Subject: Walking robot for our control laboratory

Hello,

Our group works on balance and gait. We need a torque-controlled biped walking robot: two legs and a trunk, without arms or head. We will have one built this year, and no series follows. Parts and outside work should stay under €200,000; assembly is ours.

Each foot must reach any position and direction within the leg's reach. We want the torque measured in every joint, and all forces and moments measured under each foot. The robot should walk with 200 mm strides at 0.8 s a step, lifting its feet 30 mm. It should step down a 50 mm stair with treads 300 mm deep, stand on either leg, and lower its hips by 200 mm with both soles flat. We also study hip geometry, so the slope of the fore-and-aft hip axis must be resettable by hand over at least 15°.

Please keep it under 60 kg, 1.6 m tall and 550 mm wide. It hangs from our hoist during tests, with a sling and a catch rope that end in shackles with 10 mm pins. Hips, thighs and knees must have no loose cables that could catch.

It works in dry rooms. It must run from our 48 V, 20 A supply, and for 20 minutes without it. Our control software needs a Mini-ITX board (170 x 170 mm, standard holes) on the robot, with two plug-in cards. Two cameras, 30 mm square and 110 g each, must see the floor ahead of the feet.

A button and a radio must both stop the drives without relying on software, while the computer stays on. The joints must then hold, not collapse.

Kind regards,
Head of the walking group

**Design reasoning**

**What the legs must carry**

A foot that takes any position and direction needs six axes: three at the hip, one at the knee and two at the ankle. I aim for 49.2 kg, so one leg bears 49.2 × 9.81 = 483 N.

Thigh and shank are 400 mm each. With the ankle bent 45° and the knee 90°, the hip sinks 800 × (1 − cos 45°) = 234 mm. That sets the ankle's range of ±45°. On both legs each knee then holds 241 N × 0.283 m = 68 N·m. In walking the knees stay bent by about 30°. Stepping down 50 mm bends the standing knee to about 51°, and it then holds 483 × 0.4 × sin 25.5° = 83 N·m.

The sole is 250 x 95 mm, which fits the tread, and reaches 165 mm ahead of the ankle. Standing on the toe edge asks 483 × 0.165 = 80 N·m of ankle pitch. Standing on the side edge asks 483 × 0.0475 = 23 N·m of ankle roll.

**A joint that feels its load**

Torque could be read from motor current, but the friction of a high-ratio gear would hide light contact. A low ratio feels more, but the largest motor peaks at 3.9 N·m, so 180 N·m still needs more than 46:1. I choose strain wave gears with a torque sensor behind them: no backlash, short, and hollow.

The sensor is a wheel with four gauged spokes. Its hub is on the flexspline and its rim on the output ring. A crossed roller bearing, 70 x 86 x 8, carries the link's bending moment past the spokes. A hard landing asks an estimated 6.6 kN of it, still to be tested; its static rating is 13.6 kN.

One design in three sizes serves twelve joints, and all share the roller bearing, motor bearings, encoder and boards. That saves design work and spares on a single robot.

**Torque at each axis**

- Knee and ankle pitch use the large unit: 87 N·m rated, 180 peak, 110°/s. They need up to 83 and 80.
- Hip pitch uses the medium unit: 52 rated, 100 peak, 120°/s. Holding a straight leg 45° forward takes about 15 kg × 9.81 × 0.45 m × 0.71 = 47 N·m.
- Hip yaw has the same motor at 100:1: 48 rated, 70 peak, 180°/s. Twisting on a loaded sole takes about 483 × 0.8 × 0.07 m = 27 N·m.
- Hip roll has the medium unit at 160:1. One-legged standing takes up to an estimated 75 N·m, which is over its rating and under its peak. A large unit would cure that, but adds weight and width at the hip. As drawn, the robot has seconds on the motor, and longer only on the brake.
- Ankle roll uses the small unit: 26 rated, 50 peak. It needs 23.

The gears bear peaks of 229 N·m in size 25, and 120 (107 at 100:1) in size 20. Spring-applied brakes hold 1.3 × 160 = 208 N·m in the large units and 0.6 × 160 = 96 in hip roll, so they slip before the gear is overloaded.

**Three hip axes through one point**

Drives stacked one after another would offset the axes and complicate every foot position. I let the three axes meet, and set the roll and yaw drives 200 mm away from that point on curved, hollow links.

The roll axis rises 20° to the rear. Both roll drives sit on one milled carrier between the trunk's side frames. Clamp bolts in curved slots and two index pins set it to 10°, 20° or 30°. Roll and yaw line up when the thigh is 90° minus that slope forward, so at 60° in the steepest setting. The squat uses 45°.

The hips are 250 mm apart, which leaves about 25 mm between the two inner joint housings. The ankles stand 22.5 mm further in, so the weight shifts less from foot to foot.

**Curved links on a one-robot budget**

Carbon laminate would be lighter, but needs moulds and hand lay-up for six links. A straight cutter can't reach round the inside of such a bend. Sand casting in A356 needs two patterns with cores: one for four thigh links, one for two knee links. The wall is 3.5 mm. Ends and cap faces are milled, and rows of radial M3 screws join links to drives. Thin bands hide the rows.

**Moving the ankle from below the knee**

A large pitch drive at the ankle would add its weight where the leg swings fastest. I put it 125 mm below the knee. A crank of 87.5 mm and a 275 mm rod turn the foot through an equal lever, one to one at zero roll. The rod stands over the roll axis, so it hardly loads the small roll drive.

At 45° the lever shrinks, and peak torque puts 180 / (0.0875 × cos 45°) = 2,900 N in the rod. An 8 mm pin held on one side of the 20 mm wide ball would see 2,900 × 10 / 50.3 = 577 MPa. Forks on crank and foot hold both pins at both ends, which halves that. Shear is 2,900 / (2 × 50.3) = 29 MPa.

**Foot, trunk and materials**

Knee block, crank, ankle fork and the foot's cheeks, levers, bases and plates are milled from 7075, and the shin from 6061. Drive housings, ankle segment and foot sensor are turned from 7075; shafts and pivot pins from 42CrMo4. Under each ankle is a six-axis sensor with four gauged beams, then a plate and a 3 mm rubber sole.

The trunk has laser-cut side frames, a deck and sawn cross bars. Covers of complicated shape are printed in PA12, which needs no tools; simple ones are flat or bent sheet. Each side frame has two 12 mm shackle holes. Gears, motors, bearings, brakes, rod ends and the trunk's electronics are bought; the ring-shaped drive boards are made for this robot.

**Cables and stopping**

Power and bus cables run from drive to drive through the hollow shafts. A tube with a 12 mm bore turns with each output and keeps them off the fast motor shaft. The foot's lead crosses to the ankle through a hollow pivot pin, where it only twists.

Two 24 V, 10 Ah batteries in series hold 480 Wh. The tether feeds in through a diode. The stop unit has two channels: one opens the contactor, the other removes the supply of gate drivers and brake coils. Either one closes the brakes.

**Assembly and service**

Each drive is built and run alone. The leg then grows from the hip down: drive, link, drive, with the harness threaded as it goes. The foot goes on before the rod's lower pin, and a laminated shim is peeled to fill the gap beside the horn. The shank's covers and the links' caps and bands go on last, so they come off first. Then the legs join the trunk's frame, and its batteries, computer and most covers follow.

**Check against the brief**

The model that follows still lacks two changes named below: larger hip roll drives and tied leads. Both hold up its release.

- Mass: met, 49.2 kg of the 60 allowed, which leaves room for the larger hip roll drives.
- Height: met. With straight legs and the hip axis at 20° it is 1,433 mm over the bridge, and under 1,450 with the leads; at 30° the trunk stands 220 × (sin 30° − sin 20°) = 35 mm higher, so it stays under 1,485 of the 1,600.
- Width: met, 476 mm over the hip caps, of 550.
- Foot freedom: met in walking, with six axes a leg. Missed at the edges of the reach, where the ankle stops at ±45° and ±20° and two hip axes line up. Would these limits hinder your gaits? More ankle travel takes a new ankle and shin.
- Stride: to be tested. The swinging knee moves about 17° in 0.4 s, far below 110°/s; balance must be proved.
- Stair: to be tested. The sole fits the tread, and lifting a foot 50 mm bends the knee to about 51°.
- One-legged standing: met for seconds, or on the brake. Longer standing on the motor is missed. Hip roll must get the large unit, whose 87 N·m covers the 75; the unit's output, the carrier and the hip links must be reworked for this, with a third casting pattern. The added weight may take the knee past its own 87 N·m on the stair, but only for a step and far below its peak of 180.
- Squat: met, 234 mm against 200.
- Hip slope: met, 30° − 10° = 20° against 15°, in three settings; the side plates come off to set it.
- Joint torque and foot forces: sensors fitted; accuracy to be tested.
- No loose cables at hips, thighs and knees: met on the legs themselves, missed beside them. When plugged in, the supply cable hangs to the floor behind the legs, where a leg that swings far back could catch it, so it must be led clear, up to the hoist. Behind the carrier, leads run open from the deck to the hip roll drives, between the side plates. Other leads hang over the trunk's left side and under its nose, where a thigh raised far above level could meet them. All these leads must be shortened and tied to the trunk, out of the thighs' reach, with slack at the hip roll drives for all three slopes.
- Hoist: the 12 mm holes take the 10 mm pins, which go in before the side plates; a caught fall is to be tested.
- Computer and cameras: met. The 170 mm board sits on its standard holes, with room for two cards. The cameras look 35° ahead of straight down, so their line of sight meets the floor 1.14 m × tan 35° = 0.80 m ahead of the lenses, which stand about 70 mm ahead of the toes when the legs are straight.
- Supply: to be tested. The inlet takes 48 V and 20 A, and the batteries give the peaks, so walking must average under 48 × 20 = 960 W. To keep the batteries full, the supply must be set above 48 V: their 16 cells need about 16 × 3.5 = 56 V. Can yours give that? If not, a step-up charger must go into the tether. Twenty minutes without it allows 480 × 3 = 1,440 W.
- Stop: met in the circuit, to be tested on the hoist. At rest the brakes hold the joints: 208 N·m at the knee against 83, and 96 at hip roll against 75.
- Price: not costed. Shared drive parts, three casting patterns, printed covers and a copper bus serve it, but quotes for parts and outside work must show a total under €200,000 before release.

Other trade-offs: joint ranges are kept by the controller, without hard stops. A control fault could then drive parts of the legs into each other, or fold a joint onto a hand. The first stays open: would you bear such damage on a single research robot, or must hard stops be added? Stops would not save the hand, as thigh and shank close on it within the knee's range: the legs' reach must be fenced off, and the drives stopped by radio before anyone steps in. With the toe fully down the knee folds only to 88°. The ankle's closest clearance is an estimated 0.7 mm, to be checked on the first leg. Before that, the tolerances there must be added up, and one of the two pieces cut back if they use up the gap.

design.py (build123d, millimetres) builds the pieces and their assembly, and ends with product, the parts list, where each made piece names the folder of its shop programs. Its other words: bodies: what moves as one, the first standing still; joins: how the copies of a body hold; joints: a tree, each at 0 in the pose drawn; loops: pins that close a linkage; couples: gears, screws, belts and cables; cables: drawn only; order: each copy with the way it comes from, and how far; show: about six seconds of the product at work; yearly: how many are made in a year; spec: the ratings, loads, sizes and flows of such a product; drives: what moves each axis; balances: it walks, flies, swims or balances. Part 1 of 4:

FILE: design.py
"""A torque-controlled walking robot with two legs of six axes."""

import math
from bisect import bisect
from dataclasses import dataclass
from functools import cache
from itertools import accumulate

from build123d import *


# ---------------------------------------------------------------- skeleton
HIP_Y = 125  # each hip from the middle
HIP_TILT = 20  # the roll axes rise to the rear
HIP_TILTS = (10, 20, 30)  # the carrier's three settings
LINK = 200  # from a pitch axis to the split of the next roll or yaw joint
THIGH = 2 * LINK
SHANK = 400
FOOT_IN = 22.5  # the ankle lies inside the knee
ANKLE_H = 118.5
CRANK = 87.5
ROD = 275
PITCH_Z = ROD - SHANK  # the ankle pitch drive, below the knee
KNEE_FOLD = {-45: 88, -30: 100, -15: 107, 0: 115}  # the controller's limit of the knee at each ankle pitch, straight between these; a squat is toe up, and has all 115 degrees
LEFT, RIGHT = -1, 1
STANCE = {LEFT: (19, -29, 10), RIGHT: (18, -52, 34)}  # hip pitch, knee and ankle pitch from the upright stance

# ---------------------------------------------------------------- fits and screws; those in the legs are class 12.9 or 10.9, and all are set with medium thread lock
FIT = 0.06  # a turned pilot's clearance, off the shaft
CENTRE = 0.01  # that of the shield which centres the wave generator in its gear
SLIP = 0.1  # that of a spigot in a milled bore
GRIP = 0.04  # interference of a press fit
SNUG = 0.01  # that of a ball bearing's rings
HUB_GRIP = 0.02  # that of the wave generator on its ground seat, which centres it; retaining compound on that seat holds it against the gear's thrust
RUN = 0.03  # a pin's play in its bush
FITTED = 0.02  # that of a ground bolt in reamed bores
BOND = 0.06  # gap of a bonded seat
EDGE = 0.3  # lead-in on every turned edge
PITCH = {3: 0.5, 4: 0.7, 5: 0.8, 6: 1.0, 8: 1.25}
CLEAR = {3: 3.4, 4: 4.5, 5: 5.5, 6: 6.6, 8: 9}
HEAD = {3: 5.5, 4: 7, 5: 8.5, 6: 10, 8: 13}  # ISO 4762
SINK = {3: 6.2, 4: 7.6, 5: 9.2, 6: 11}  # counterbores for those heads
KEY = {3: 2.5, 4: 3, 5: 4, 6: 5, 8: 6}
CONE = 2.24  # an ISO 10642 head, in diameters

# ---------------------------------------------------------------- drive units: z = 0 is the joint's split, the output is toward +z
SPLIT = 0.3  # housing and output ring, each from the split
FLANGE = 11  # length of the spigots that take the links
ROW = 5.5  # the rows of radial screws, from the split
ROW_TAP = 6.8
SHIELD_Z = -9.5  # front of the motor's bearing shield
ROLLER_BORE, ROLLER_OD, ROLLER_B = 70, 86, 8  # every joint's crossed roller bearing: its C0 is twice the 6.6 kN that a hard landing asks at hip or ankle roll
NUT_D, NUT_H, NUT_PITCH, RELIEF = ROLLER_BORE - 1, 3.8, 0.75, 1.4  # the ring nut in front of that bearing
MOTOR_FLANGE = 3
BALL_BEARING = (20, 27, 4)  # 6704, with the clearance C3 for its pressed rings
SNAP_RING, SNAP_GROOVE, SNAP_COLLAR = (28, 24.5, 1.2), 1.25, 1.1  # SB 27 behind the front bearing, which takes the gear's 144 N of thrust both ways
V_RING = (20, 5.5, 0.2)  # V-14A: outside, fitted width, and how far its lip is pressed back
WAVE_WASHER, WAVES, WAVE_FREE = (26.5, 24, 0.3), 4, 1.1  # outside, bore and strip; its waves; its free height
WAVE_ROOM, WAVE_PRESS = 0.6, 0.2  # its fitted height behind the rear bearing
SHIM = 0.15  # friction shim between flexspline and sensor: bare faces hold 1.4 times the peak torque, and with it they hold a hard landing too
PEEL, NIP = 0.5, 0.03  # a laminated shim is peeled to suit each roller bearing, until the sensor's rim presses it by so much
FOIL = 0.25  # keeps the gear's grease from the gauges
HUB_SEAT, HUB_FLAT, RING_SEAT, SHAFT_BORE = 19, 9, 17.5, 15  # the hollow motor shaft
TUBE_D, TUBE_BORE, TUBE_FLAT, TUBE_FLARE, TUBE_MOUTH = 14, 12, 6.5, 12.8, 14  # its bore is flared to the last two at the rear and at the front
TUBE_SEAT, TUBE_LEAD, TUBE_BOSS, TUBE_COLLAR = 15, 1.5, (18, 5), 1.2  # its press seat with a lead-in, the boss that lengthens the sensor's hub, and its collar on that boss
TUBE_BUSH, TUBE_BUSH_FLANGE = (16, 4), (22, 1)  # its rear bearing: outside and length, and the flange
ARM_W, ARM_T, ARM_GAP, ARM_HUB, ARM_POST = 6, 2.5, 1.2, 21, 6  # the carrier of that bush; its arms stand so far off the control board
BRAKE_H, BRAKE_POSTS, BRAKE_BORE, BRAKE_PILOT = 11, 15.5, 26, 1
ENCODER_D, ENCODER_H, READER = 30, 2.5, (5, 5, 1)  # the reader is a DFN-16 at its greatest height, 0.5 from the ring
ENCODER_GAP = 0.5  # the ring runs so far behind the brake
BOARD_D, BOARD_BORE, BOARD_T, BOARD_GAP, BOARD_PCD = 68, 17, 1.6, 7, 48
BOARD_ANGLES = (60, 180, 300)
POT_D, POT_H = 25, 5
PLUG_X, PLUG_Y, BUS_X, BUS_Y = 30, 7.5, 29, 8  # mouths of the two sockets at the edge of the power board, and of the control board
GAUGE_PLUG, LINK_PLUG, PHASE_PADS, BRAKE_PAD, READER_X = 19, 30, (21.5, 26, 30.5), 18.5, -12.5  # radii on the boards
PHASE_HOLE = 1.25
BUSH = (4, 3.2, 11)  # lines the hole that the foot sensor's lead passes
PHASE_BUSH, PHASE_BUNDLE = (6.5, 5.5, 6), 5  # the same for the motor's three wires of 2.3, and the circle round them
LEAD_ANGLE = 120  # where the motor's leads leave the housing
SPLINE_SCREWS, CUP_SCREWS, RIM_SCREWS, FLANGE_HOLES = 12, 8, 6, 12
RIM_DOWEL, RIM_DOWEL_ANGLE = (4, 12), 15  # two of them are pressed into a link, and lock it to the sensor's face
DOWEL_SLOT = 1  # the second dowel of a pair stands in a slot that points at the first, and is so much longer than wide
UNIT_SCREW = 3  # every third flange hole holds the motor on; the others mount the unit


@dataclass(frozen=True)
class Gear:
    """A hollow strain wave cup set"""

    size: int
    od: float
    width: float
    pcd: float
    screw: int
    screw_length: int
    lift: float  # the circular spline, over the bearing shield
    cup: float  # from the circular spline's seat to the output face
    boss: float
    boss_t: float
    boss_pcd: float
    boss_screw: int
    boss_screw_length: int
    hub_rise: float  # the sensor's hub stands so far over its rim, and gives those screws their thread
    shield_t: float
    sensor_t: float

    teeth_d = property(lambda g: 2.54 * g.size)
    seat = property(lambda g: SHIELD_Z + g.lift + g.width)
    face = property(lambda g: g.seat + g.cup)
    sensor_z = property(lambda g: g.face - 1)
    top = property(lambda g: g.sensor_z + g.sensor_t)
    nut_z = property(lambda g: g.sensor_z - 0.5 - NUT_H)
    bearing_z = property(lambda g: g.nut_z - ROLLER_B)
    shield_d = property(lambda g: g.od + 2)
    motor_z = property(lambda g: SHIELD_Z - g.shield_t)
    hub_z = property(lambda g: g.motor_z + BALL_BEARING[2])  # where the wave generator meets the front bearing
    gauge_r = property(lambda g: g.boss / 2 + 7)  # at the spokes' roots, where they bend most
    gauge_z = property(lambda g: g.sensor_z + g.sensor_t / 2)
    hub_d = property(lambda g: g.boss_pcd + 2 * g.boss_screw)
    hub_top = property(lambda g: g.top + g.hub_rise)
    boss_z = property(lambda g: g.top + TUBE_BOSS[1])
    mouth = property(lambda g: g.boss_z + TUBE_COLLAR)  # the cable tube's front end


@dataclass(frozen=True)
class Drive:
    """One size of drive unit"""

    tag: str
    gear: Gear
    spigot: float
    row: int  # radial screws
    rim: float  # torque sensor
    rim_pcd: float
    rim_screw: int
    spoke: float
    flange_pcd: float
    flange_screw: int
    stator: float
    stack: float
    coils: float  # length over the windings
    air_d: float
    rotor_bore: float
    back_wall: float
    brake_d: float
    disc_d: float  # the brake's disc, whose linings reach out between its plate and armature
    face_mounted: bool  # its link is screwed to the sensor's face, not round the output ring

    stack_z = property(lambda d: d.gear.motor_z - 1 - (d.coils + d.stack) / 2)  # the stack's rear face
    wall_z = property(lambda d: d.gear.motor_z - d.coils - 2)
    back = property(lambda d: d.wall_z - d.back_wall)
    encoder_z = property(lambda d: d.back - BRAKE_H - ENCODER_GAP)
    board_z = property(lambda d: d.back - BRAKE_POSTS)
    board2_z = property(lambda d: d.board_z - BOARD_T - BOARD_GAP)
    end = property(lambda d: d.board2_z - BOARD_T - POT_H)
    motor_od = property(lambda d: d.gear.shield_d + 4)
    lead_r = property(lambda d: d.stator / 2 - 5)
    rim_screws = property(lambda d: RIM_SCREWS if d.face_mounted else 2 * RIM_SCREWS)
    rim_seat = property(lambda d: d.gear.top - (d.rim_screw + 0.2) * d.face_mounted)  # under a link their heads are sunk
    row_angles = property(lambda d: [15 + k * 360 / d.row for k in range(d.row)])


SIZE_25 = Gear(25, od=85, width=10, pcd=75, screw=4, screw_length=14, lift=2.4, cup=21.8, boss=40, boss_t=5.5, boss_pcd=30, boss_screw=6, boss_screw_length=16, hub_rise=4, shield_t=6, sensor_t=8)
SIZE_20 = Gear(20, od=70, width=7.5, pcd=62, screw=3, screw_length=12, lift=0.2, cup=21.3, boss=32, boss_t=4.5, boss_pcd=24, boss_screw=5, boss_screw_length=12, hub_rise=2, shield_t=5, sensor_t=7)
LARGE = Drive("L", SIZE_25, spigot=114, row=12, rim=108, rim_pcd=97, rim_screw=4, spoke=9, flange_pcd=100, flange_screw=4, stator=85, stack=13, coils=24, air_d=63, rotor_bore=51, back_wall=6, brake_d=56, disc_d=40, face_mounted=True)
MEDIUM = Drive("M", SIZE_20, spigot=104, row=12, rim=99.5, rim_pcd=92, rim_screw=3, spoke=9, flange_pcd=86, flange_screw=4, stator=70, stack=10, coils=20, air_d=51, rotor_bore=40, back_wall=6, brake_d=42, disc_d=33, face_mounted=False)
SMALL = Drive("S", SIZE_20, spigot=94, row=6, rim=102, rim_pcd=93, rim_screw=3, spoke=7, flange_pcd=82, flange_screw=3, stator=50, stack=8, coils=16, air_d=35, rotor_bore=26, back_wall=8, brake_d=42, disc_d=33, face_mounted=True)
MOUNT_Z = -FLANGE - MOTOR_FLANGE  # the face on which a unit is mounted
GUARD_D, GUARD_WALL, GUARD_SCREW = 80, 1.7, 52  # the cap over a hip roll drive's boards

# ---------------------------------------------------------------- curved links: x runs to the neck, y along the pitch axis into the barrel
THIGH_R, KNEE_R = 57, 62
LINK_WALL = 3.5
LINK_GAP = 0.5  # each link's end, from the split
LINK_RIM = 13.5  # depth of the rings at the ends
LAND = 10.2  # the step under a band ends here
BAND_W, BAND_T, BAND_GAP, BAND_TURN = 2 * LAND - 1, 0.5, 0.3, 359
TAPE_W = 6  # it fills the gap under one edge of a band
LAND_DROP = BAND_T + BAND_GAP
# sections that fan from the barrel to the neck: x and y in the hollow side, x and y on the back, half width
NECK = [(78, 7.5, 66, 90, 47), (89, -1, 85, 81.5, 47), (103, -15, 104, 73, 50), (120, -36, 123, 66, 54), (140, -53, 144, 60, 56.5),
        (164, -57, 166, 57.3, THIGH_R), (LINK - LAND, -THIGH_R, LINK - LAND, THIGH_R, THIGH_R)]
LINK_ROWS = {
    THIGH_R: [(57, LAND, -57, LAND, 57), (57, 11.2, -57, 27, 57), (57, 12.2, -57, 44, 57), (57.1, 13.2, -56.8, 60, 57), (57.4, 14.2, -53, 77, 57), (58, 15.1, -43.5, 93, 57),
              (59, 15.8, -28.5, 105.5, 56.5), (60.5, 16.2, -10, 112, 55.5), (62.5, 16, 10, 112, 54), (65.5, 15, 29, 106.5, 51.5), (70, 12.5, 47, 98.5, 49), *NECK],
    KNEE_R: [(62, LAND, -62, LAND, 62), (62, 11.2, -62, 26, 62), (62, 12.2, -62, 42, 62), (62.1, 13.2, -61.5, 58, 62), (62.4, 14.2, -57, 75, 62), (63, 15.1, -46.5, 92, 62),
             (63.9, 15.8, -30, 105, 61), (65.2, 16.2, -10.5, 112, 59.5), (67, 16, 10, 112, 57), (69.5, 15, 29, 106.5, 53.5), (73.5, 12.5, 47, 98.5, 50), (80, 8, 66, 90, 47), *NECK[1:]],
}
CAP_AT, CAP_TILT, CAP_WALL = (-9, 78), 24, 2
CAP_SCREW = {THIGH_R: 42, KNEE_R: 45}  # each of the two, from the middle
CAP_SEAT = 3  # under their heads
BARREL_ANGLES = [a for a in MEDIUM.row_angles if 30 < a < 330]  # the neck stands before the other two

# ---------------------------------------------------------------- shank: origin on the knee axis at the split, y inward, z up
PITCH_Y = FOOT_IN + 12 - SIZE_25.top  # split of the ankle pitch drive
BLOCK_IN, BLOCK_OUT, BLOCK_END, BLOCK_TOE = PITCH_Y + MOUNT_Z, -67, -194, 56
BLOCK_WALL, BLOCK_FLOOR, BLOCK_CORNER, KNEE_WEB, PITCH_WEB = 3, 11, 6.5, 6, 7
SEAMS, SEAM, SEAM_CUTTER = (-28, -46), (1, 0.5), 40  # two fine grooves over the knee: where, width and depth, and the circle that they run out on
SHIN_END, SHIN_FLANGE, SHIN_WALL, SHIN_CORNER = -336, 9, 4, 9
SHIN_WEB = (-6.5, -4)  # it ties the front wall to the rear one
SHIN_WINDOW, SHIN_WINDOW_Z = (34, 88), -268  # in front and behind
SHIN_TOP, SHIN_FOOT = (46, -62, 45), (41, -10, 55)  # half depth, outer and inner side
SHIN_BEVEL = (5, 16)  # deep and high, on both lower edges, so one shin fits either leg: with the toe down at full roll the ankle's leads lie between it and the rod end
SHIN_SCREWS = [(x, y) for x in (-26, 26) for y in (-54, -26)]
FORK_SCREWS = [(x, y) for x in (-22, 22) for y in (-20, 20)]
SHIN_DOWEL, SHIN_DOWELS, FORK_DOWELS = (6, 18), [(-26, -40), (26, -40)], [(-22, 0), (22, 0)]
COVER_WALL, COVER_SEAT = 2.2, 6
# down the shank: depth below the knee, half width, rim, crown, fullness
OUTER_COVER = [(-62, 62, 67.5, 91, 3), (8, 62, 67.5, 95, 3), (60, 62, 67.5, 98, 3), (125, 61, 67.5, 98, 3), (194, 57, 67.5, 89, 2.8), (265, 51, 42, 67, 2.6), (330, 44, 15, 42, 2.5), (350, 42, 12, 36, 2.5)]
COVER_FLAT = 3  # the outer cover's crown is a flat band between two creases; its oval would stand so much higher
INNER_COVER = [(68.5, 58, 46, 79, 2.8), (194, 55, 46.5, 82, 2.6), (265, 50, 52, 80, 2.5), (334, 44, 56, 75, 2.5)]
OUTER_SCREWS = [(-51, BLOCK_OUT, -62), (51, BLOCK_OUT, -62), (0, SHIN_FOOT[1], SHIN_END + 8)]
INNER_SCREWS = [(-30, SHIN_TOP[2], BLOCK_END - 4.5), (30, SHIN_TOP[2], BLOCK_END - 4.5), (0, SHIN_FOOT[2], SHIN_END + 8)]
COVER_NOTCH = (32, 12)  # along and across, off the inner cover's lower corners: the lever passes there with the toe down at full roll
COVER_RUN_OUT = (48, 30, 8)  # ahead of each notch the rim rises, from and to so far before the end, and so high: the wall ends blunt
CRANK_T, CRANK_EYE, PILOT = 11.5, 13, 2
JAW_T, JAW_X = 8, 55.5  # the crank is forked: its second jaw begins behind the drive's output ring
POST_ANGLE, POST_GAP, POST_NOSE = 43.5, 9, 6  # the wedge between the two jaws: its flanks stand so far from the rod's axis at the ends of its swing
CRANK_PIN_HEAD, CRANK_PIN_FLATS, CRANK_PIN_SLOT = (15, 2.5), 13, 8  # its head lies in a slot, which keeps it from turning
CRANK_PIN_SHORT, CRANK_PIN_NECK, CRANK_PIN_END = 0.5, (4.6, 2), 11  # its shank stops short of the washer; then come the thread's relief and the thread
PIN_M = 6  # the nuts on both pins of the rod
ROD_D, ROD_M = 10, 8  # the rod, and the thread at its ends, which is also the bore of its two balls
BALL_D, BALL_W, BALL_NECK, EYE_D, EYE_W, EYE_L, EYE_TAP = 20, 20, 12, 26, 8, 36, 16  # M8 rod ends with wide balls: they tilt 29 degrees, the ankle asks for 25
ROD_THREAD, ROD_IN = 22, 14
BALL_ROOM = BALL_W + FIT  # between the jaws of crank and foot; the nut draws them onto the ball

# ---------------------------------------------------------------- ankle and foot: origin where the two axes cross, x to the rear
ROLL_X = -26  # split of the roll drive
LUG_X, LUG_R, LUG_EDGE, FORK_LOW, FORK_BACK, FORK_W = ROLL_X - SIZE_20.top - 9.5, 53, 2, 54, 32, 33
FORK_TOP = SHANK + SHIN_END
FORK_HOLE = 30  # round the cable tube's collar and the gauges' lead
SEGMENT_D, SEGMENT_BELT, SEGMENT_END, SEGMENT_BORE, PAD_Y = 100, 106, 17, 78, 51
PIVOT, PIVOT_FLANGE, PIVOT_PLAY = (12, 14, 9), (20, 1), 0.1  # flanged bushes, and the end play at each
ANKLE_CAP_D, ANKLE_CAP_END, ANKLE_CAP_FACE, ANKLE_CAP_DROP = 76, 52, 46, 5  # its end slopes away from the rod's lock nut, which comes near with the toe up
LEAD_SLOT = (6, 13)  # in both sides of that cap, which fits either leg: the foot amplifier's lead goes in here, and out through the inner pivot pin
CHEEK_Y, CHEEK_T, CHEEK_R = PAD_Y + 2, 9, 18
LEVER_T = 11.5
BASE_TOP, BASE_T, BASE_L = -81, 10, 64
BASE_LOW = BASE_TOP - BASE_T
CHEEK_SCREWS = [(x, BASE_TOP - BASE_T / 2) for x in (-16, 0, 16)]
CHEEK_DOWEL, CHEEK_DOWELS = (5, 18), [(x, BASE_TOP - BASE_T / 2) for x in (-27, 27)]  # they keep the two pivots in line, and take the torque
HEEL_T, HEEL_TOP, HEEL_BLEND = 9, -62, 8.5  # a wall across the base's rear edge
HORN_T, HORN_EYE, HORN_THROAT, HORN_ELBOW, HORN_ROOT = 9.5, 9, (57, -40), (82, -62), 44  # a forked horn rises from that wall and holds the rod's lower ball
HORN_Y = BALL_ROOM / 2 + HORN_T
BOSS_FLOOR, BOSS_SINK = 2, 14  # the lever's boss is only clamped to the horn, through a clearance hole
BOSS_Y = HORN_Y + PEEL  # it ends short of the horn: the lever seats on the base alone, and a laminated shim is peeled to fill the gap
# an ISO 7379 screw goes through both jaws of the horn, which are reamed as one hole, so the rod's 2900 N ask 29 MPa of shear and none of its thread
SHOULDER_SCREW_D = 8  # shoulder diameter, h8
SHOULDER_SCREW_L = 40  # shoulder length, +0.25 / 0
SHOULDER_SCREW_M = 6  # thread, major diameter
SHOULDER_SCREW_PITCH = 1  # thread pitch
SHOULDER_SCREW_B = 11  # thread length below the shoulder, neck included
SHOULDER_SCREW_NECK = 4.58  # neck diameter between thread and shoulder
SHOULDER_SCREW_NECKW = 2.6  # neck length, without thread
SHOULDER_SCREW_RELIEF = 2  # grinding relief under the head, where the shoulder doesn't guide
SHOULDER_SCREW_HEAD = 13  # head diameter
SHOULDER_SCREW_K = 5.5  # head height
SHOULDER_SCREW_HEX = 4  # hexagon socket, across flats
SHOULDER_SCREW_SOCKET = 3.3  # socket depth
LEVER_DIP, LEVER_ELBOW, LEVER_CROOK, LEVER_BLEND = (66, -2), (90, -42), (BASE_L / 2, -50), 13  # the dip clears the shin and its cover with the toe down at full roll
LEVER_SCREWS = [((BASE_L - HEEL_T) / 2, HEEL_TOP - 6)]  # into the heel wall
SOLE_L, SOLE_W, SOLE_T, HEEL, PLATE_T, TOE_R = 250, 95, 3, 85, 8, 10
PLATE_TOP = SOLE_T + PLATE_T - ANKLE_H
CELL_D, CELL_PCD, CELL_HUB, CELL_HUB_PCD, CELL_BORE, CELL_BEAM = 84, 73, 38, 26, 62, 9  # the six-axis sensor
CELL_BEAM_Z = (PLATE_TOP + 6, BASE_LOW - 2)
CELL_GAUGE_R = (CELL_HUB + CELL_BORE) / 4 + 0.5
CELL_LEAD, CELL_LEAD_ANGLE = PLATE_TOP + 10, 45  # the gauges' lead leaves by a rear window, between two beams
AMPLIFIER = (60, 38, 14)
AMPLIFIER_AT, AMPLIFIER_HOLES = (50, -18), (-22, 22)

# ---------------------------------------------------------------- trunk: origin midway between the hips, x to the rear
FRAME_Y, FRAME_T, PLATE_Y, SIDE_T = 194, 6, 216, 2
NOSE_X, BACK_X = -224, 261
SIDE_OUTLINE = [(NOSE_X, 298), (NOSE_X, 382), (-162, 396), (-76, 421), (65, 421), (170, 394), (BACK_X, 386), (BACK_X, -56), (230, -54), (186, 8), (120, 113), (45, 262), (-20, 293)]
SIDE_WINDOW = [(131, 249), (194, 270), (230, 270), (228, 155), (175, 151)]
SIDE_SLOTS, SLOT_Z, SLOT_W = [(-198, 8), (42, 132)], 347, 15
SIDE_SCREWS = [(-213, 345), (-50, 408), (-50, 380), (76, 388), (55, 289), (247, 357), (230, 1)]
FRAME_OUTLINE = [(NOSE_X + 2, 303), (NOSE_X + 2, 374), (-165, 386), (-70, 416), (60, 416), (165, 388), (255, 379), (255, -15), (208, -15), (130, 110), (25, 303)]
FRAME_WINDOWS = [[(122, 252), (190, 280), (236, 280), (234, 151), (172, 146)], [(-34, 360), (-34, 384), (62, 384), (62, 360)], [(-176, 360), (-66, 396), (-66, 360)],
                 [(92, 360), (92, 392), (162, 374), (198, 371), (198, 360)]]
STRUT_SLOT, STRUT_SLOT_W = [(84, 250), (135, 157)], 20  # along each side frame's slanted strut
SHACKLE_D, SHACKLES = 12, [(-192, 364), (218, 366)]  # in each side frame, for the sling of the hoist and the catch rope
CARRIER_H, CARRIER_T, CARRIER_BOLT, CARRIER_WASHER = 140, 12, 53, (12, 6.4, 1.6)  # the washer is ISO 7089
CARRIER_PIN, INDEX_PIN = 64, (6, 30)  # it holds the tilt, and the side plate keeps it in
COMPUTER_X, COMPUTER_SIZE, POST_H = -130, 170, 8
COMPUTER_PITCH, COMPUTER_EDGE = 157.48, ((1, 10.16), (-1, 33.02), (1, 165.1), (-1, 165.1))  # Mini-ITX: between the two rows of holes, and each hole's row and way from the sockets' edge
COMPUTER_HOLES = [(row * COMPUTER_PITCH / 2, y - COMPUTER_SIZE / 2) for row, y in COMPUTER_EDGE]  # the sockets face -y, where the plugs have 75 mm
CARDS_X, POWER_HEADER = (68, 48), (77, 62)  # on the board: the cards for the bus rings and for the feet, and the socket for 12 V
BAR, BAR_Z, BAR_SCREWS = 15, 312.5, (-172, 172)
BAR_X = (COMPUTER_X - COMPUTER_PITCH / 2, COMPUTER_X + COMPUTER_PITCH / 2, 138, 245)  # the first two carry the computer
DECK_T, DECK_X, DECK_Y = 3, (NOSE_X + 3, 254), 190
DECK_Z = BAR_Z + BAR / 2 + DECK_T
MOUNT_Y, MOUNT_TUBE, MOUNT_WALL, MOUNT_X = 110, 30, 3, (NOSE_X + 4, -152)  # two square tubes under the nose carry the cameras
NOSE_Z, NOSE_SCREWS = (BAR_Z - BAR / 2 - 1, 374), tuple(side * MOUNT_Y + y for side in (-1, 1) for y in (-6, 6))
BRIDGE = [(FRAME_Y + FRAME_T + 1, 390), (FRAME_Y + FRAME_T + 1, 440), (140, 513.5)]  # middle of its sheet; its top makes the robot 1433 high
BRIDGE_X, BRIDGE_BEAK, BRIDGE_SCREWS = (-34, 62), (-165, -12), [(-20, 400), (48, 400)]
SHEET_T, SHEET_R = 2, 3
HOOD = [(NOSE_X + 3, 160, 494), (-175, 165, 503), (-135, 165, 497), (-85, 163, 480), (-58, 160, 462)]  # x, half width, top
HOOD_WINDOW = [(-195, 372), (-195, 440), (-165, 456), (-120, 450), (-82, 428), (-82, 372)]  # in both its sides
HOOD_SCREWS, HOOD_FOOT = [(x, y) for x in (-175, -95) for y in (-172, 172)], 5
HOOD_HOLE = 4  # wide for its M3 screws: a print of this size shrinks unevenly
BATTERY, BATTERY_X, BATTERY_Y, STRAP_W, STRAP_FOOT = (130, 150, 88), 45, 98, 30, 18
PAD_T, PAD_ROOM = 2, 1.4  # foam under each strap, and what is left of it
SHELF_X, SHELF_Y, SHELF_RISE = (28, 226), (-160, -50), 110
SHELF_POSTS = [(x, y) for x in (155, 218) for y in (-152, -58)]
SHELF_Z = DECK_Z + SHELF_RISE + DECK_T
CAMERA_X, CAMERA_Y, CAMERA_TILT, CAMERA_FLAP = -178, 78, 35, 46
CAMERA_SCREWS = [(CAMERA_X + 14, side * MOUNT_Y) for side in (-1, 1)]
# boxes with two lugs: where, turned by, size
UNITS = {"Converter 24 V": ((186, 160), 0, (58, 38, 26)), "Converter 12 V": ((186, 116), 0, (58, 38, 26)), "Converter 5 V": ((186, 72), 0, (58, 38, 26)),
         "Contactor": ((186, 24), 0, (50, 40, 50)), "Fuse holder": ((186, -24), 0, (50, 22, 24)), "Terminal block": ((186, -105), 90, (56, 34, 28)), "Inertial unit": ((45, 0), 0, (58, 38, 22)),
         "Leg fuses": ((233, 24), 90, (56, 18, 26)), "Charge diode": ((186, -172), 0, (44, 24, 22)), "Precharge unit": ((118, -6), 0, (48, 28, 26))}
CHOPPER = ((186, 60), 90, (94, 41, 35))  # it hangs under the deck, which cools its resistor
CHOPPER_WASHER = (7, 3.2, 0.5)  # ISO 7089: they keep its screws' tips off the units that stand on the deck
SHELF_UNITS = {"Stop unit": ((54, -105), 90, (78, 36, 76)), "Radio adapter": ((158, -105), 0, (100, 70, 32))}
LUG = 8  # a lug's hole, beyond its box
GROMMET_D, GROMMETS = 16, {"bus": (-20, 0), LEFT: (226, -94), RIGHT: (226, 94)}
RISER_X, RISER_Y, RISER_W, RISER_H, RISER_FOOT = -29, -145, 30, 88, -42  # the white leads rise here, tied to a bracket
TIE_Z, TIE_W, TIE_T, TIE_NOTCH = 78, 3.6, 1.1, 3
INLET_D, INLET_AT, INLET_FLANGE, INLET_PLUG = 20, (186, -52), 3, 52  # the tether's socket under the deck, and its plug's length


# ================================================================ helpers
LOW, HIGH = (Align.CENTER, Align.CENTER, Align.MIN), (Align.CENTER, Align.CENTER, Align.MAX)
CUT = Mode.SUBTRACT


def polar(r, angle):
    return r * math.cos(math.radians(angle)), r * math.sin(math.radians(angle))


def tangent(corner, x, r, side):
    """Where a line from a corner touches the circle of radius r round (x, 0)."""
    u, v = corner[0] - x, corner[1]
    across_x, across_y = polar(r, math.degrees(math.atan2(v, u) + side * math.acos(r / math.hypot(u, v))))
    return x + across_x, across_y


def frame(origin, x, z):
    return Plane(origin=origin, x_dir=x, z_dir=z).location


def circle_of(pcd, count, z=0.0, start=0.0, down=False):
    """Places on a bolt circle; their z points out of the face."""
    return [Pos(*polar(pcd / 2, start + k * 360 / count), z) * Rot(180 * down, 0, 0) for k in range(count)]


def radial(r, z, angles):
    """Places round a cylinder; their z points outward."""
    return [Rot(0, 0, a) * Pos(r, 0, z) * Rot(0, 90, 0) for a in angles]


def half_section(*corners, edge=EDGE):
    """The half section of a turned piece through corners (diameter, z), with its square outer corners chamfered."""
    points = [Vector(d / 2, 0, z) for d, z in corners]
    sense = sum(a.cross(b).Y for a, b in zip(points, points[1:] + points[:1]))
    out = []
    for a, b, c in zip(points[-1:] + points, points, points[1:] + points[:1]):
        into, onward = b - a, c - b
        outer = into.cross(onward).Y * sense > 0 and abs(into.normalized().dot(onward.normalized())) < 0.1
        if edge and outer and b.X > 0 and min(into.length, onward.length) > 2.2 * edge:
            out += [b - into.normalized() * edge, b + onward.normalized() * edge]
        else:
            out.append(b)
    return Face(Wire.make_polygon(out))


def rounded_outline(corners, radius):
    """A polygon with all its corners rounded."""
    face = Face(Wire.make_polygon(corners))
    face = face if face.normal_at().Z > 0 else -face
    return face.fillet_2d(radius, face.vertices())


def strip(corners, thickness=SHEET_T, radius=SHEET_R):
    """The section of a bent sheet whose middle runs through the corners."""
    points, sides = [Vector(*c) for c in corners], []
    ways = [(b - a).normalized() for a, b in zip(points, points[1:])]
    for side in (1, -1):
        across = [Vector(-w.Y, w.X) * side * thickness / 2 for w in ways]
        at, edges = points[0] + across[0], []
        for p, u, v, m, n in zip(points[1:], ways, ways[1:], across, across[1:]):
            back = (radius + thickness / 2) * math.tan(math.radians(u.get_angle(v)) / 2)
            edges += [Edge.make_line(at, p - u * back + m), Edge.make_tangent_arc(p - u * back + m, u, p + v * back + n)]
            at = p + v * back + n
        sides.append(edges + [Edge.make_line(at, points[-1] + across[-1])])
    ends = [Edge.make_line(sides[0][0] @ 0, sides[1][0] @ 0), Edge.make_line(sides[0][-1] @ 1, sides[1][-1] @ 1)]
    face = Face(Wire(sides[0] + sides[1] + ends))
    return face if face.normal_at().Z > 0 else -face


@cache
def tapped(size, depth):
    """A blind tapped hole with its drill's run-out and point; the mouth is the origin, and it goes toward -z."""
    core, floor = size - PITCH[size], -depth - round(1.6 * PITCH[size], 1)
    return Solid.revolve(half_section((0, 0.5), (size, 0.5), (size, -depth), (core, -depth), (core, floor), (0, floor - 0.3 * core), edge=0), 360, Axis.Z)


@cache
def reamed(d, depth):
    """A blind hole for a pin, with its drill's point; it lies as a tapped one does."""
    return Solid.revolve(half_section((0, 0.5), (d, 0.5), (d, -depth), (0, -depth - 0.3 * d), edge=0), 360, Axis.Z)


@cache
def countersunk(size, depth, sunk=0.2):
    """A clearance hole for an ISO 10642 screw whose head lies that far under the face."""
    top = CONE * size + 2 * sunk
    return Solid.revolve(half_section((0, 0.5), (top + 1, 0.5), (CLEAR[size], (CLEAR[size] - top) / 2), (CLEAR[size], -depth), (0, -depth), edge=0), 360, Axis.Z)


def tube(outside, bore, low, high, edge=EDGE):
    return half_section((bore, low), (outside, low), (outside, high), (bore, high), edge=edge)


# ---------------------------------------------------------------- lofted shells
def arch(x, half, rim, crown, n):
    """Half a full oval across x, from rim up to crown, closed by a straight line."""
    turns = [k * math.pi / 400 for k in range(401)]
    fine = [Vector(x, half * math.copysign(abs(math.cos(t)) ** (2 / n), math.cos(t)), rim + (crown - rim) * (abs(math.sin(t)) ** (2 / n) if 0 < k < 400 else 0)) for k, t in enumerate(turns)]
    run = [0, *accumulate((b - a).length for a, b in zip(fine, fine[1:]))]
    spots = [(bisect(run, s := run[-1] * k / 16) - 1, s) for k in range(1, 16)]
    points = [fine[0], *(fine[i] + (fine[i + 1] - fine[i]) * ((s - run[i]) / (run[i + 1] - run[i])) for i, s in spots), fine[-1]]
    ways = [Vector(0, 0, way * run[-1] / 16) for way in (1, -1)]
    return Wire([Edge.make_spline(points, ways, parameters=list(range(17)), scale=False), Edge.make_line(fine[-1], fine[0])])


def even(rows, count=28):
    """Rows at even steps, on curves that pass through the given ones and never overshoot them."""
    steps = [math.hypot(b[0] - a[0], max(abs(v - u) for u, v in zip(a[1:4], b[1:4]))) for a, b in zip(rows, rows[1:])]
    rates = [[(v - u) / h for u, v in zip(a, b)] for a, b, h in zip(rows, rows[1:], steps)]
    slopes = [rates[0], *([2 * p * q / (p + q) if p * q > 0 else 0 for p, q in zip(a, b)] for a, b in zip(rates, rates[1:])), rates[-1]]
    out = []
    for i in range(count):
        s, k = i * sum(steps) / (count - 1), 0
        while k < len(steps) - 1 and s > steps[k]:
            s, k = s - steps[k], k + 1
        t, h = s / steps[k], steps[k]
        out.append([(1 + 2 * t) * (1 - t) ** 2 * a + t * (1 - t) ** 2 * h * p + t * t * (3 - 2 * t) * b + t * t * (t - 1) * h * q for a, b, p, q in zip(rows[k], rows[k + 1], slopes[k], slopes[k + 1])])
    return out


def shell_body(rows, nose, wall=0.0, dome=True):
    """A half body along x through rows (x, half width, rim, crown, fullness). Its first end closes over the depth nose, as a dome or with a rounded edge.
    With wall: the room inside it, open at the rim and at the far end."""
    rows = [(x, half - wall, rim - bool(wall), crown - 1.1 * wall, n) for x, half, rim, crown, n in rows]
    rows[-1] = (rows[-1][0] + 0.3 * bool(wall), *rows[-1][1:])
    (x, half, rim, crown, n), depth, end = rows[0], nose - wall, []
    for f in (0.2, 0.3, 0.4, 0.5, 0.6, 0.7, 0.8, 0.87, 0.93, 0.97, 0.99, 1):
        at, back = x + wall + depth * (1 - math.sqrt(1 - f * f)), depth * (1 - f)
        end.append((at, half * f, rim, rim + (crown - rim) * (0.25 + 0.75 * f), n) if dome else (at, half - back, rim, crown - back, n))
    return Solid.make_loft([arch(*row) for row in even(end + rows[1:])])


def smooth(rows, passes=2):
    """Rows at finer steps, on a fair curve that passes through the given ones."""
    for _ in range(passes):
        wide = [[2 * a - b for a, b in zip(*rows[:2])], *rows, [2 * b - a for a, b in zip(*rows[-2:])]]
        between = [[(9 * (b + c) - a - d) / 16 for a, b, c, d in zip(*wide[k:k + 4])] for k in range(len(rows) - 1)]
        rows = [row for pair in zip(rows, between) for row in pair] + [rows[-1]]
    return rows


@cache
def link_body(barrel, wall=0.0):
    """The skin of a curved link, or with wall the room inside it: ovals that fan from the barrel to the neck."""
    rows, ovals = LINK_ROWS[barrel], []
    for k, row in enumerate(rows):
        before, after, oval = rows[max(k - 1, 0)], rows[min(k + 1, len(rows) - 1)], []
        for i, side in ((0, 1), (2, -1)):
            way = Vector(after[i] - before[i], after[i + 1] - before[i + 1]).normalized() * side * wall
            oval += [row[i] - way.Y, row[i + 1] + way.X]
        ovals.append([*oval, row[4] - wall])
    turns = [math.pi * (k / 32 - 0.75) for k in range(65)]
    skin = Face.make_surface_from_array_of_points(
        [[((x0 + x1 + (x0 - x1) * math.cos(t)) / 2, (y0 + y1 + (y0 - y1) * math.cos(t)) / 2, half * math.sin(t)) for t in turns] for x0, y0, x1, y1, half in smooth(ovals)], tol=0.04, min_deg=3)
    ends = [Face(Wire([edge])) for edge in skin.edges().sort_by(SortBy.LENGTH) if edge.is_closed]
    return Solid(Shell([skin, *ends])).fix()


# ================================================================ drive units: made pieces
def gear_housing(d):
    """Carries the circular spline, the bearing's inner ring and the motor; its rim is the spigot for the link."""
    g = d.gear
    cup_room, nose_bore, nose_end, shoulder, step_d = round(g.teeth_d + 1.8), ROLLER_BORE - 5, g.nut_z + NUT_H, ROLLER_BORE + 5.6, ROLLER_OD - 6.4
    if g.od > ROLLER_BORE:
        neck, inside = [(g.od + 8, -SPLIT), (g.od + 8, g.bearing_z - 3.4), (step_d, g.bearing_z - 3.4), (step_d, g.bearing_z - 0.7), (shoulder, g.bearing_z - 0.7)], [(cup_room, nose_end)]
    else:
        neck, inside = [(shoulder, -SPLIT)], [(nose_bore, nose_end), (nose_bore, g.bearing_z), (cup_room, g.bearing_z)]
    with BuildPart() as housing:
        revolve(half_section(
            (g.shield_d, -FLANGE), (d.spigot - SLIP, -FLANGE), (d.spigot - SLIP, -SPLIT), *neck, (shoulder, g.bearing_z),
            (ROLLER_BORE, g.bearing_z), (ROLLER_BORE, g.nut_z - RELIEF + 0.2), (NUT_D - 1.2, g.nut_z - RELIEF + 0.2), (NUT_D - 1.2, g.nut_z + 0.2), (NUT_D, g.nut_z + 0.2),
            (NUT_D, nose_end), *inside, (cup_room, g.seat), (g.od, g.seat), (g.od, SHIELD_Z), (g.shield_d, SHIELD_Z)), Axis.Z)
        with Locations(circle_of(g.pcd, SPLINE_SCREWS, g.seat, down=True)):
            add(tapped(g.screw, g.screw_length - g.width + 0.9), mode=CUT)
        with Locations(circle_of(d.flange_pcd, FLANGE_HOLES)):
            Hole(d.flange_screw / 2)
        with Locations(radial(d.spigot / 2, -ROW, d.row_angles)):
            add(tapped(3, ROW_TAP), mode=CUT)
    return housing.part


def make_ring_nut():
    """Clamps the inner ring of the crossed roller bearing; a pin spanner turns it."""
    with BuildPart() as nut:
        revolve(tube(ROLLER_BORE + 6.6, NUT_D, 0, NUT_H), Axis.Z)
        with PolarLocations(ROLLER_BORE / 2 + 1.4, 4):
            Hole(0.9)
    return nut.part


def output_ring(d):
    """Holds the bearing's outer ring, and passes the link's bending moment round the torque sensor."""
    g = d.gear
    outside = [(d.rim - SLIP, SPLIT)] if d.face_mounted else [(d.spigot - SLIP, SPLIT), (d.spigot - SLIP, FLANGE), (d.rim - SLIP, FLANGE)]
    inside = [(ROLLER_OD - 5, g.bearing_z - 2.7), (g.od + 10, g.bearing_z - 2.7), (g.od + 10, SPLIT)] if g.od > ROLLER_BORE else [(ROLLER_OD - 5, SPLIT)]
    with BuildPart() as ring:
        revolve(half_section(*outside, (d.rim - SLIP, g.sensor_z), (ROLLER_OD, g.sensor_z), (ROLLER_OD, g.bearing_z), (ROLLER_OD - 5, g.bearing_z), *inside), Axis.Z)
        with Locations(circle_of(d.rim_pcd, d.rim_screws, g.sensor_z)):
            add(tapped(d.rim_screw, 7.5), mode=CUT)
        if d.face_mounted:
            with Locations(circle_of(d.rim_pcd, RIM_SCREWS, g.sensor_z, 30)):
                add(tapped(4, 9), mode=CUT)
        else:
            with Locations(radial(d.spigot / 2, ROW, d.row_angles)):
                add(tapped(3, ROW_TAP), mode=CUT)
    return ring.part


def spoke_windows(hub, rim, spoke, radius):
    """The four windows of a spoked wheel."""
    with BuildSketch() as windows:
        Circle(rim / 2)
        Circle(hub / 2, mode=CUT)
        Rectangle(rim + 2, spoke, mode=CUT)
        Rectangle(spoke, rim + 2, mode=CUT)
        fillet(windows.vertices(), radius)
    return windows.sketch


def hole_and_slot(pair, d):
    """For two dowels that stand side by side along x."""
    with BuildSketch() as seats:
        with Locations(pair[0]):
            Circle(d / 2)
        with Locations(pair[1]):
            SlotCenterToCenter(DOWEL_SLOT, d + FITTED)
    return seats.sketch


def rim_dowels(d, z, down=False):
    return circle_of(d.rim_pcd, 2, z, RIM_DOWEL_ANGLE, down)


def torque_sensor(d):
    """A wheel with four gauged spokes: the hub is on the flexspline, the rim on the output ring, where it clamps the bearing.
    The rim's screws are tightened after the gear has been run, so that the cup finds its own centre."""
    g, lip = d.gear, d.gear.nut_z + PEEL - NIP
    with BuildPart() as wheel:
        revolve(half_section(
            (TUBE_SEAT, g.face + SHIM), (g.boss, g.face + SHIM), (g.boss, g.sensor_z), (ROLLER_OD - 5, g.sensor_z), (ROLLER_OD - 5, lip), (ROLLER_OD - SLIP, lip),
            (ROLLER_OD - SLIP, g.sensor_z), (d.rim - SLIP, g.sensor_z), (d.rim - SLIP, g.top), (g.hub_d, g.top), (g.hub_d, g.hub_top), (TUBE_BOSS[0], g.hub_top),
            (TUBE_BOSS[0], g.boss_z), (TUBE_SEAT, g.boss_z)), Axis.Z)
        extrude(spoke_windows(g.boss + 5, ROLLER_OD - 8, d.spoke, 3.5), g.top + 1, dir=(0, 0, 1), mode=CUT)
        with PolarLocations(g.boss_pcd / 2, CUP_SCREWS):
            Hole(g.boss_screw / 2)
        with Locations(circle_of(d.rim_pcd, d.rim_screws, g.top)):
            Hole(CLEAR[d.rim_screw] / 2)
            if d.face_mounted:
                Hole(SINK[d.rim_screw] / 2, g.top - d.rim_seat)
        if d.face_mounted:
            with Locations(circle_of(d.rim_pcd, RIM_SCREWS, g.top, 30)):
                Hole(CLEAR[4] / 2)
            hole, slot = rim_dowels(d, g.top)
            with Locations(hole):
                Hole(RIM_DOWEL[0] / 2)
            with BuildSketch(Plane(slot)):
                SlotCenterToCenter(DOWEL_SLOT, RIM_DOWEL[0] + FITTED, rotation=RIM_DOWEL_ANGLE)
            extrude(amount=-g.sensor_t, mode=CUT)
    return wheel.part


def sensor_foil(g):
    """Closes the sensor's windows from the gear's side; it is too soft to carry torque."""
    with BuildPart() as foil:
        Cylinder(ROLLER_OD / 2 - 2.8, FOIL, align=LOW)
        Hole(g.boss / 2 + 0.5)
    return foil.part


def bearing_shield(g):
    """Parts the gear's grease from the motor, centres the two housings on each other and holds the shaft's fixed bearing between a lip and a snap ring."""
    outside, groove = BALL_BEARING[1], g.motor_z - SNAP_GROOVE
    rim, seat, boss, end = g.shield_d - CENTRE, outside - SNUG, outside + 5, groove - SNAP_COLLAR
    with BuildPart() as shield:
        revolve(half_section((outside - 2, SHIELD_Z), (rim, SHIELD_Z), (rim, g.motor_z), (boss, g.motor_z), (boss, end), (seat, end),
                             (seat, groove), (SNAP_RING[0], groove), (SNAP_RING[0], g.motor_z), (seat, g.motor_z), (seat, g.hub_z), (outside - 2, g.hub_z)), Axis.Z)
        with Locations(circle_of(g.pcd, SPLINE_SCREWS, SHIELD_Z)):
            Cylinder(SINK[g.screw] / 2, g.screw + 0.2, align=HIGH, mode=CUT)  # room for the heads of the circular spline's screws
    return shield.part


def motor_housing(d):
    """The rear bearing slides in its seat, against a wave washer; a pilot centres the brake."""
    g, (bore, outside, width) = d.gear, BALL_BEARING
    flange = d.flange_pcd + 2 * d.flange_screw
    pilot = [(BRAKE_BORE - FIT, d.back), (BRAKE_BORE - FIT, d.back - BRAKE_PILOT), (bore + 2, d.back - BRAKE_PILOT)]
    waist = [(d.motor_od - SLIP, g.motor_z - 3), (d.stator + 6, g.motor_z - 3), (d.stator + 6, d.back)] if d.stator < g.od else [(d.motor_od - SLIP, d.back)]
    with BuildPart() as housing:
        revolve(half_section(
            (g.shield_d, -FLANGE), (flange, -FLANGE), (flange, MOUNT_Z), (d.motor_od - SLIP, MOUNT_Z), *waist, *pilot, (bore + 2, d.wall_z - width - WAVE_ROOM),
            (outside + SNUG, d.wall_z - width - WAVE_ROOM), (outside + SNUG, d.wall_z), (d.stator - 3, d.wall_z), (d.stator - 3, d.stack_z), (d.stator + BOND, d.stack_z), (d.stator + BOND, g.motor_z), (g.shield_d, g.motor_z)), Axis.Z)
        with PolarLocations(d.flange_pcd / 2, FLANGE_HOLES):
            Hole(CLEAR[d.flange_screw] / 2)
        with Locations([Pos(*polar(BOARD_PCD / 2, a), d.back) for a in BOARD_ANGLES]):
            if d.stator < g.od:
                with Locations(Rot(180, 0, 0)):
                    add(tapped(3, 5.2), mode=CUT)
            else:
                Cylinder(1.5, d.back_wall, align=LOW, mode=CUT)
        with Locations((*polar(d.lead_r, LEAD_ANGLE), d.back)):
            Cylinder(PHASE_BUSH[0] / 2, d.back_wall, align=LOW, mode=CUT)  # the motor's leads
    return housing.part

def motor_shaft(d):
    """Hollow; from the front it carries wave generator, bearing, rotor, bearing, brake hub and encoder ring."""
    g, bore = d.gear, BALL_BEARING[0]
    hub, seat, stop, front = HUB_SEAT - BOND, bore + SNUG, d.stack_z - 2, d.stack_z + d.stack + 2
    plug, shoulder = HUB_SEAT + HUB_GRIP, g.hub_z - 0.2
    with BuildPart() as shaft:
        revolve(half_section(
            (SHAFT_BORE, g.seat), (plug, g.seat), (plug, shoulder), (seat, shoulder), (seat, g.motor_z), (bore + 2, g.motor_z), (bore + 2, front),
            (d.rotor_bore - BOND, front), (d.rotor_bore - BOND, stop), (d.rotor_bore + 3, stop), (d.rotor_bore + 3, stop - 1.5), (bore + 2, stop - 1.5), (bore + 2, d.wall_z),
            (seat, d.wall_z), (seat, d.back - 1.5), (hub, d.back - 1.5), (hub, d.encoder_z), (RING_SEAT - BOND, d.encoder_z),
            (RING_SEAT - BOND, d.encoder_z - ENCODER_H), (SHAFT_BORE, d.encoder_z - ENCODER_H), edge=0.2), Axis.Z)
        for z, align in ((shoulder, LOW), (d.back - 1.5, HIGH)):
            with Locations((HUB_FLAT - BOND / 2 + 1, 0, z)):
                Box(2, HUB_SEAT, 15, align=align, mode=CUT)  # the flats that drive the wave generator and the brake's hub
        if d.rotor_bore > 30:
            with PolarLocations((d.rotor_bore + bore + 2) / 4, 8):
                Hole((d.rotor_bore - bore - 7) / 4)  # lightens the rotor's hub
    return shaft.part


def cable_tube(d):
    """Turns with the output: it keeps the harness off the motor shaft and carries the link angle to the rear.
    It is pressed into the sensor's hub up to its collar, and its rear end runs in a bush."""
    g, seat = d.gear, TUBE_SEAT + GRIP
    with BuildPart() as sleeve:
        revolve(half_section(
            (TUBE_BORE, d.end + (TUBE_FLARE - TUBE_BORE) / 2), (TUBE_FLARE, d.end), (TUBE_D, d.end), (TUBE_D, g.face - TUBE_LEAD), (seat, g.face), (seat, g.boss_z),
            (TUBE_BOSS[0], g.boss_z), (TUBE_BOSS[0], g.mouth), (TUBE_MOUTH, g.mouth), (TUBE_BORE, g.mouth - (TUBE_MOUTH - TUBE_BORE) / 2), edge=0.2), Axis.Z)
        with Locations((TUBE_FLAT + 1, 0, d.end)):
            Box(2, TUBE_D, POT_H + 0.5, align=LOW, mode=CUT)  # turns the potentiometer
    return sleeve.part


def make_tube_carrier():
    """Its three posts space the two boards, and its arms hold the cable tube's bush; z = 0 is on the power board.
    It finds its centre on the tube before the screws are tightened."""
    with BuildPart() as carrier:
        with BuildSketch(Plane.XY.offset(BOARD_GAP - ARM_GAP)) as star:
            Circle(ARM_HUB / 2)
            with PolarLocations(BOARD_PCD / 4, len(BOARD_ANGLES), BOARD_ANGLES[0]):
                SlotCenterToCenter(BOARD_PCD / 2, ARM_W)
            fillet([v for v in star.vertices() if Vector(v.X, v.Y).length < ARM_HUB / 2 + 0.01 and abs(v.Y) > 0.01], 5)
        extrude(amount=-ARM_T)
        Hole(TUBE_BUSH[0] / 2)
        with PolarLocations(BOARD_PCD / 2, len(BOARD_ANGLES), BOARD_ANGLES[0]):
            Cylinder(ARM_POST / 2, BOARD_GAP, align=LOW)
            Hole(CLEAR[3] / 2)
    return carrier.part


def ring_board():
    with BuildPart() as board:
        Cylinder(BOARD_D / 2, BOARD_T, align=LOW)
        Hole(BOARD_BORE / 2)
        with Locations([polar(BOARD_PCD / 2, a) for a in BOARD_ANGLES]):
            Hole(1.6)
    return board.part


def make_power_board():
    with BuildPart() as board:
        add(ring_board())
        with Locations([polar(r, -LEAD_ANGLE) for r in PHASE_PADS]):
            Hole(PHASE_HOLE / 2)
    return board.part


def make_control_board():
    return ring_board()


def make_gear_housing_l():
    return gear_housing(LARGE)


def make_gear_housing_m():
    return gear_housing(MEDIUM)


def make_gear_housing_s():
    return gear_housing(SMALL)


def make_output_ring_l():
    return output_ring(LARGE)


def make_output_ring_m():
    return output_ring(MEDIUM)


def make_output_ring_s():
    return output_ring(SMALL)


def make_torque_sensor_l():
    return torque_sensor(LARGE)


def make_torque_sensor_m():
    return torque_sensor(MEDIUM)


def make_torque_sensor_s():
    return torque_sensor(SMALL)


def make_motor_housing_l():
    return motor_housing(LARGE)


def make_motor_housing_m():
    return motor_housing(MEDIUM)


def make_motor_housing_s():
    return motor_housing(SMALL)


def make_motor_shaft_l():
    return motor_shaft(LARGE)


def make_motor_shaft_m():
    return motor_shaft(MEDIUM)


def make_motor_shaft_s():
    return motor_shaft(SMALL)


def make_cable_tube_l():
    return cable_tube(LARGE)


def make_cable_tube_m():
    return cable_tube(MEDIUM)


def make_cable_tube_s():
    return cable_tube(SMALL)


def make_sensor_foil_25():
    return sensor_foil(SIZE_25)


def make_sensor_foil_20():
    return sensor_foil(SIZE_20)


def make_bearing_shield_25():
    return bearing_shield(SIZE_25)


def make_bearing_shield_20():
    return bearing_shield(SIZE_20)


# ================================================================ drive units: bought pieces
def circular_spline(g):
    with BuildPart() as ring:
        revolve(tube(g.od - 0.02, g.teeth_d + 0.2, g.seat - g.width, g.seat, 0.5), Axis.Z)  # its fine teeth are a smooth face
        with PolarLocations(g.pcd / 2, SPLINE_SCREWS):
            Hole(CLEAR[g.screw] / 2)
    return ring.part


def flexspline(g):
    d, floor = g.teeth_d - 0.4, g.face - 2.5
    with BuildPart() as cup:
        revolve(half_section((g.boss / 2, g.face), (g.boss - 0.62, g.face), (g.boss - 0.02, g.face - 0.3), (g.boss - 0.02, floor), (d - 4, floor), (d, floor - 2), (d, g.seat - g.width),
                             (d - 1.6, g.seat - g.width), (d - 1.6, floor - 2.4), (d - 4.8, floor - 0.8), (g.boss, floor - 0.8), (g.boss, g.face - g.boss_t), (g.boss / 2, g.face - g.boss_t), edge=0), Axis.Z)
        with PolarLocations(g.boss_pcd / 2, CUP_SCREWS):
            Hole(CLEAR[g.boss_screw] / 2)
    return cup.part


def wave_generator(g):
    """Its hub's nose shuts the front bearing's inner ring in."""
    d, nose, shoulder, low = g.teeth_d - 2.4, BALL_BEARING[0] + 2.6, SHIELD_Z + 0.5, g.seat - g.width + 0.3
    with BuildPart() as plug:
        revolve(half_section((HUB_SEAT, g.hub_z), (nose, g.hub_z), (nose, shoulder), (d - 12, shoulder), (d - 12, low + 1.5), (d - 4, low + 1.5), (d - 4, low), (d, low), (d, g.seat), (d - 4, g.seat),
                             (d - 4, g.seat - 1.5), (d - 12, g.seat - 1.5), (d - 12, g.seat), (HUB_SEAT, g.seat)), Axis.Z)  # the grooves are its thin ball bearing
        with Locations((HUB_FLAT + 0.5, 0, g.hub_z)):
            Box(1, 7, g.seat - g.hub_z, align=LOW)
    return plug.part


def friction_shim(g):
    with BuildPart() as shim:
        revolve(tube(g.boss - 0.4, g.boss / 2, g.face, g.face + SHIM, edge=0), Axis.Z)
        with PolarLocations(g.boss_pcd / 2, CUP_SCREWS):
            Hole(CLEAR[g.boss_screw] / 2)
    return shim.part


def make_wave_washer():
    """Flattened in its seat, and pressing on the bearing."""
    (outside, bore, strip_t), height = WAVE_WASHER, WAVE_ROOM + WAVE_PRESS
    rims = [Edge.make_spline([(*polar(d / 2, a), (height - strip_t) * math.sin(math.radians(WAVES / 2 * a)) ** 2) for a in range(0, 360, 9)], periodic=True) for d in (bore, outside)]
    with BuildPart() as washer:
        add(Solid.extrude(Face.make_surface_from_curves(*rims), (0, 0, strip_t)))
    return washer.part


def make_snap_ring():
    outside, bore, thickness = SNAP_RING
    with BuildPart() as ring:
        revolve(tube(outside, bore, -thickness, 0, edge=0), Axis.Z, 340)
    return ring.part


def make_v_ring():
    """It grips the cable tube; z = 0 is the wave generator's face, on which its lip runs."""
    (outside, width, lip), bore = V_RING, TUBE_D - 0.6
    with BuildPart() as seal:
        revolve(half_section((bore, 2), (outside + 0.4, -lip), (outside + 1, 0.2), (bore + 3, 2.2), (outside, 2.4), (outside - 2.5, width), (bore, width), edge=0), Axis.Z)
    return seal.part


def roller_ring(outer):
    pitch, mid = (ROLLER_BORE + ROLLER_OD) / 2 - 0.4, ROLLER_B / 2
    far, near = (ROLLER_OD, pitch + 0.4) if outer else (ROLLER_BORE, pitch - 0.4)
    with BuildPart() as ring:
        revolve(half_section((far, 0), (near, 0), (near, mid - 2), (near + 4, mid), (near, mid + 2), (near, ROLLER_B), (far, ROLLER_B)), Axis.Z)  # the ridge is the row of rollers
    return ring.part


def ball_ring(sizes, outer):
    bore, outside, width = sizes
    pitch, mid = (bore + outside) / 2, width / 2
    far, near = (outside, pitch + 0.1) if outer else (bore, pitch - 0.1)
    with BuildPart() as ring:
        revolve(half_section((far, 0), (near, 0), (near, mid - 0.8), (near + 1.6, mid), (near, mid + 0.8), (near, width), (far, width)), Axis.Z)  # the ridge is the row of balls
    return ring.part


def stator(d):
    with BuildPart() as stack:
        revolve(tube(d.stator, d.air_d, d.stack_z, d.stack_z + d.stack), Axis.Z)
        with Locations((0, 0, d.stack_z)):
            with PolarLocations(d.air_d / 2, 18):
                Box(2.4, 1.2, d.stack, align=LOW, mode=CUT)
    return stack.part


def windings(d):
    tall = (d.coils - d.stack) / 2
    with BuildPart() as coils:
        for z in (d.stack_z - tall, d.stack_z + d.stack):
            revolve(tube(d.stator - 5, d.air_d + 2.6, z, z + tall, 1), Axis.Z)
    return coils.part


def rotor(d):
    with BuildPart() as magnets:
        revolve(tube(d.air_d - 1.2, d.rotor_bore, d.stack_z - 2, d.stack_z + d.stack + 2), Axis.Z)
    return magnets.part


def brake_body(d):
    """Friction plate, armature and coil round the disc; its face is z = 0, and three posts carry the boards."""
    with BuildPart() as body:
        revolve(half_section((BRAKE_BORE, 0), (d.brake_d, 0), (d.brake_d, BRAKE_H), (BRAKE_BORE, BRAKE_H), (BRAKE_BORE, 4.2), (d.brake_d - 8, 4.2), (d.brake_d - 8, 1.3), (BRAKE_BORE, 1.3)), Axis.Z)
        if d.brake_d < BOARD_PCD:
            with Locations([Rot(0, 0, a) * Pos(d.brake_d / 2, 0) for a in BOARD_ANGLES]):
                Box(BOARD_PCD - d.brake_d, 6, BRAKE_H, align=LOW)  # ears
        with Locations([polar(BOARD_PCD / 2, a) for a in BOARD_ANGLES]):
            Cylinder(3.4, BRAKE_POSTS, align=LOW)
            Hole(1.6)
        if d.lead_r < d.brake_d / 2 + 2:
            with Locations(polar(d.lead_r, -LEAD_ANGLE)):
                Hole(PHASE_BUSH[1] / 2)
    return body.part


def brake_disc(d):
    with BuildPart() as disc:
        revolve(half_section((HUB_SEAT, 1.5), (d.disc_d, 1.5), (d.disc_d, 4), (24, 4), (24, 9), (HUB_SEAT, 9)), Axis.Z)
        with Locations((HUB_FLAT + 0.5, 0, 1.5)):
            Box(1, 7, 7.5, align=LOW)
    return disc.part


def plain_ring(outside, bore, height, edge=EDGE):
    with BuildPart() as ring:
        revolve(tube(outside, bore, 0, height, edge), Axis.Z)
    return ring.part


def make_tube_bush():
    """z = 0 is the underside of its flange."""
    (outside, length), (rim, flange), bore = TUBE_BUSH, TUBE_BUSH_FLANGE, TUBE_D + FIT
    with BuildPart() as bush:
        revolve(half_section((bore, flange - length), (outside + GRIP, flange - length), (outside + GRIP, 0), (rim, 0), (rim, flange), (bore, flange)), Axis.Z)
    return bush.part


def make_potentiometer_rotor():
    """It is pushed on the cable tube's flat last, and comes off with its board. Its two wipers lie 90 degrees apart, so one is always on the track, wherever the flat points."""
    with BuildPart() as hub:
        revolve(tube(18, TUBE_D - GRIP, 0, POT_H - 0.5), Axis.Z)
        with Locations((TUBE_FLAT + 0.5, 0, 0)):
            Box(1, 6, POT_H - 0.5, align=LOW)
    return hub.part


def make_encoder_reader():
    with BuildPart() as chip:
        with Locations((READER_X, 0, 0)):
            Box(*READER, align=HIGH)
    return chip.part


def strain_gauges(radius, spoke, z):
    """A foil on each flank of the four spokes."""
    with BuildPart() as foils:
        with Locations([Rot(0, 0, a) * Pos(radius, side * (spoke / 2 + 0.15), z) for a in (0, 90, 180, 270) for side in (-1, 1)]):
            Box(3.5, 0.3, 4)
    return foils.part


def face_gauges(radius):
    """A foil on one face of each of the four spokes."""
    with BuildPart() as foils:
        with PolarLocations(radius, 4):
            Box(3.5, 3.5, 0.3, align=LOW)
    return foils.part


# ================================================================ curved links, caps and bands
BARREL_END = frame((0, 0, 0), (1, 0, 0), (0, 1, 0))  # on the split, z into the link
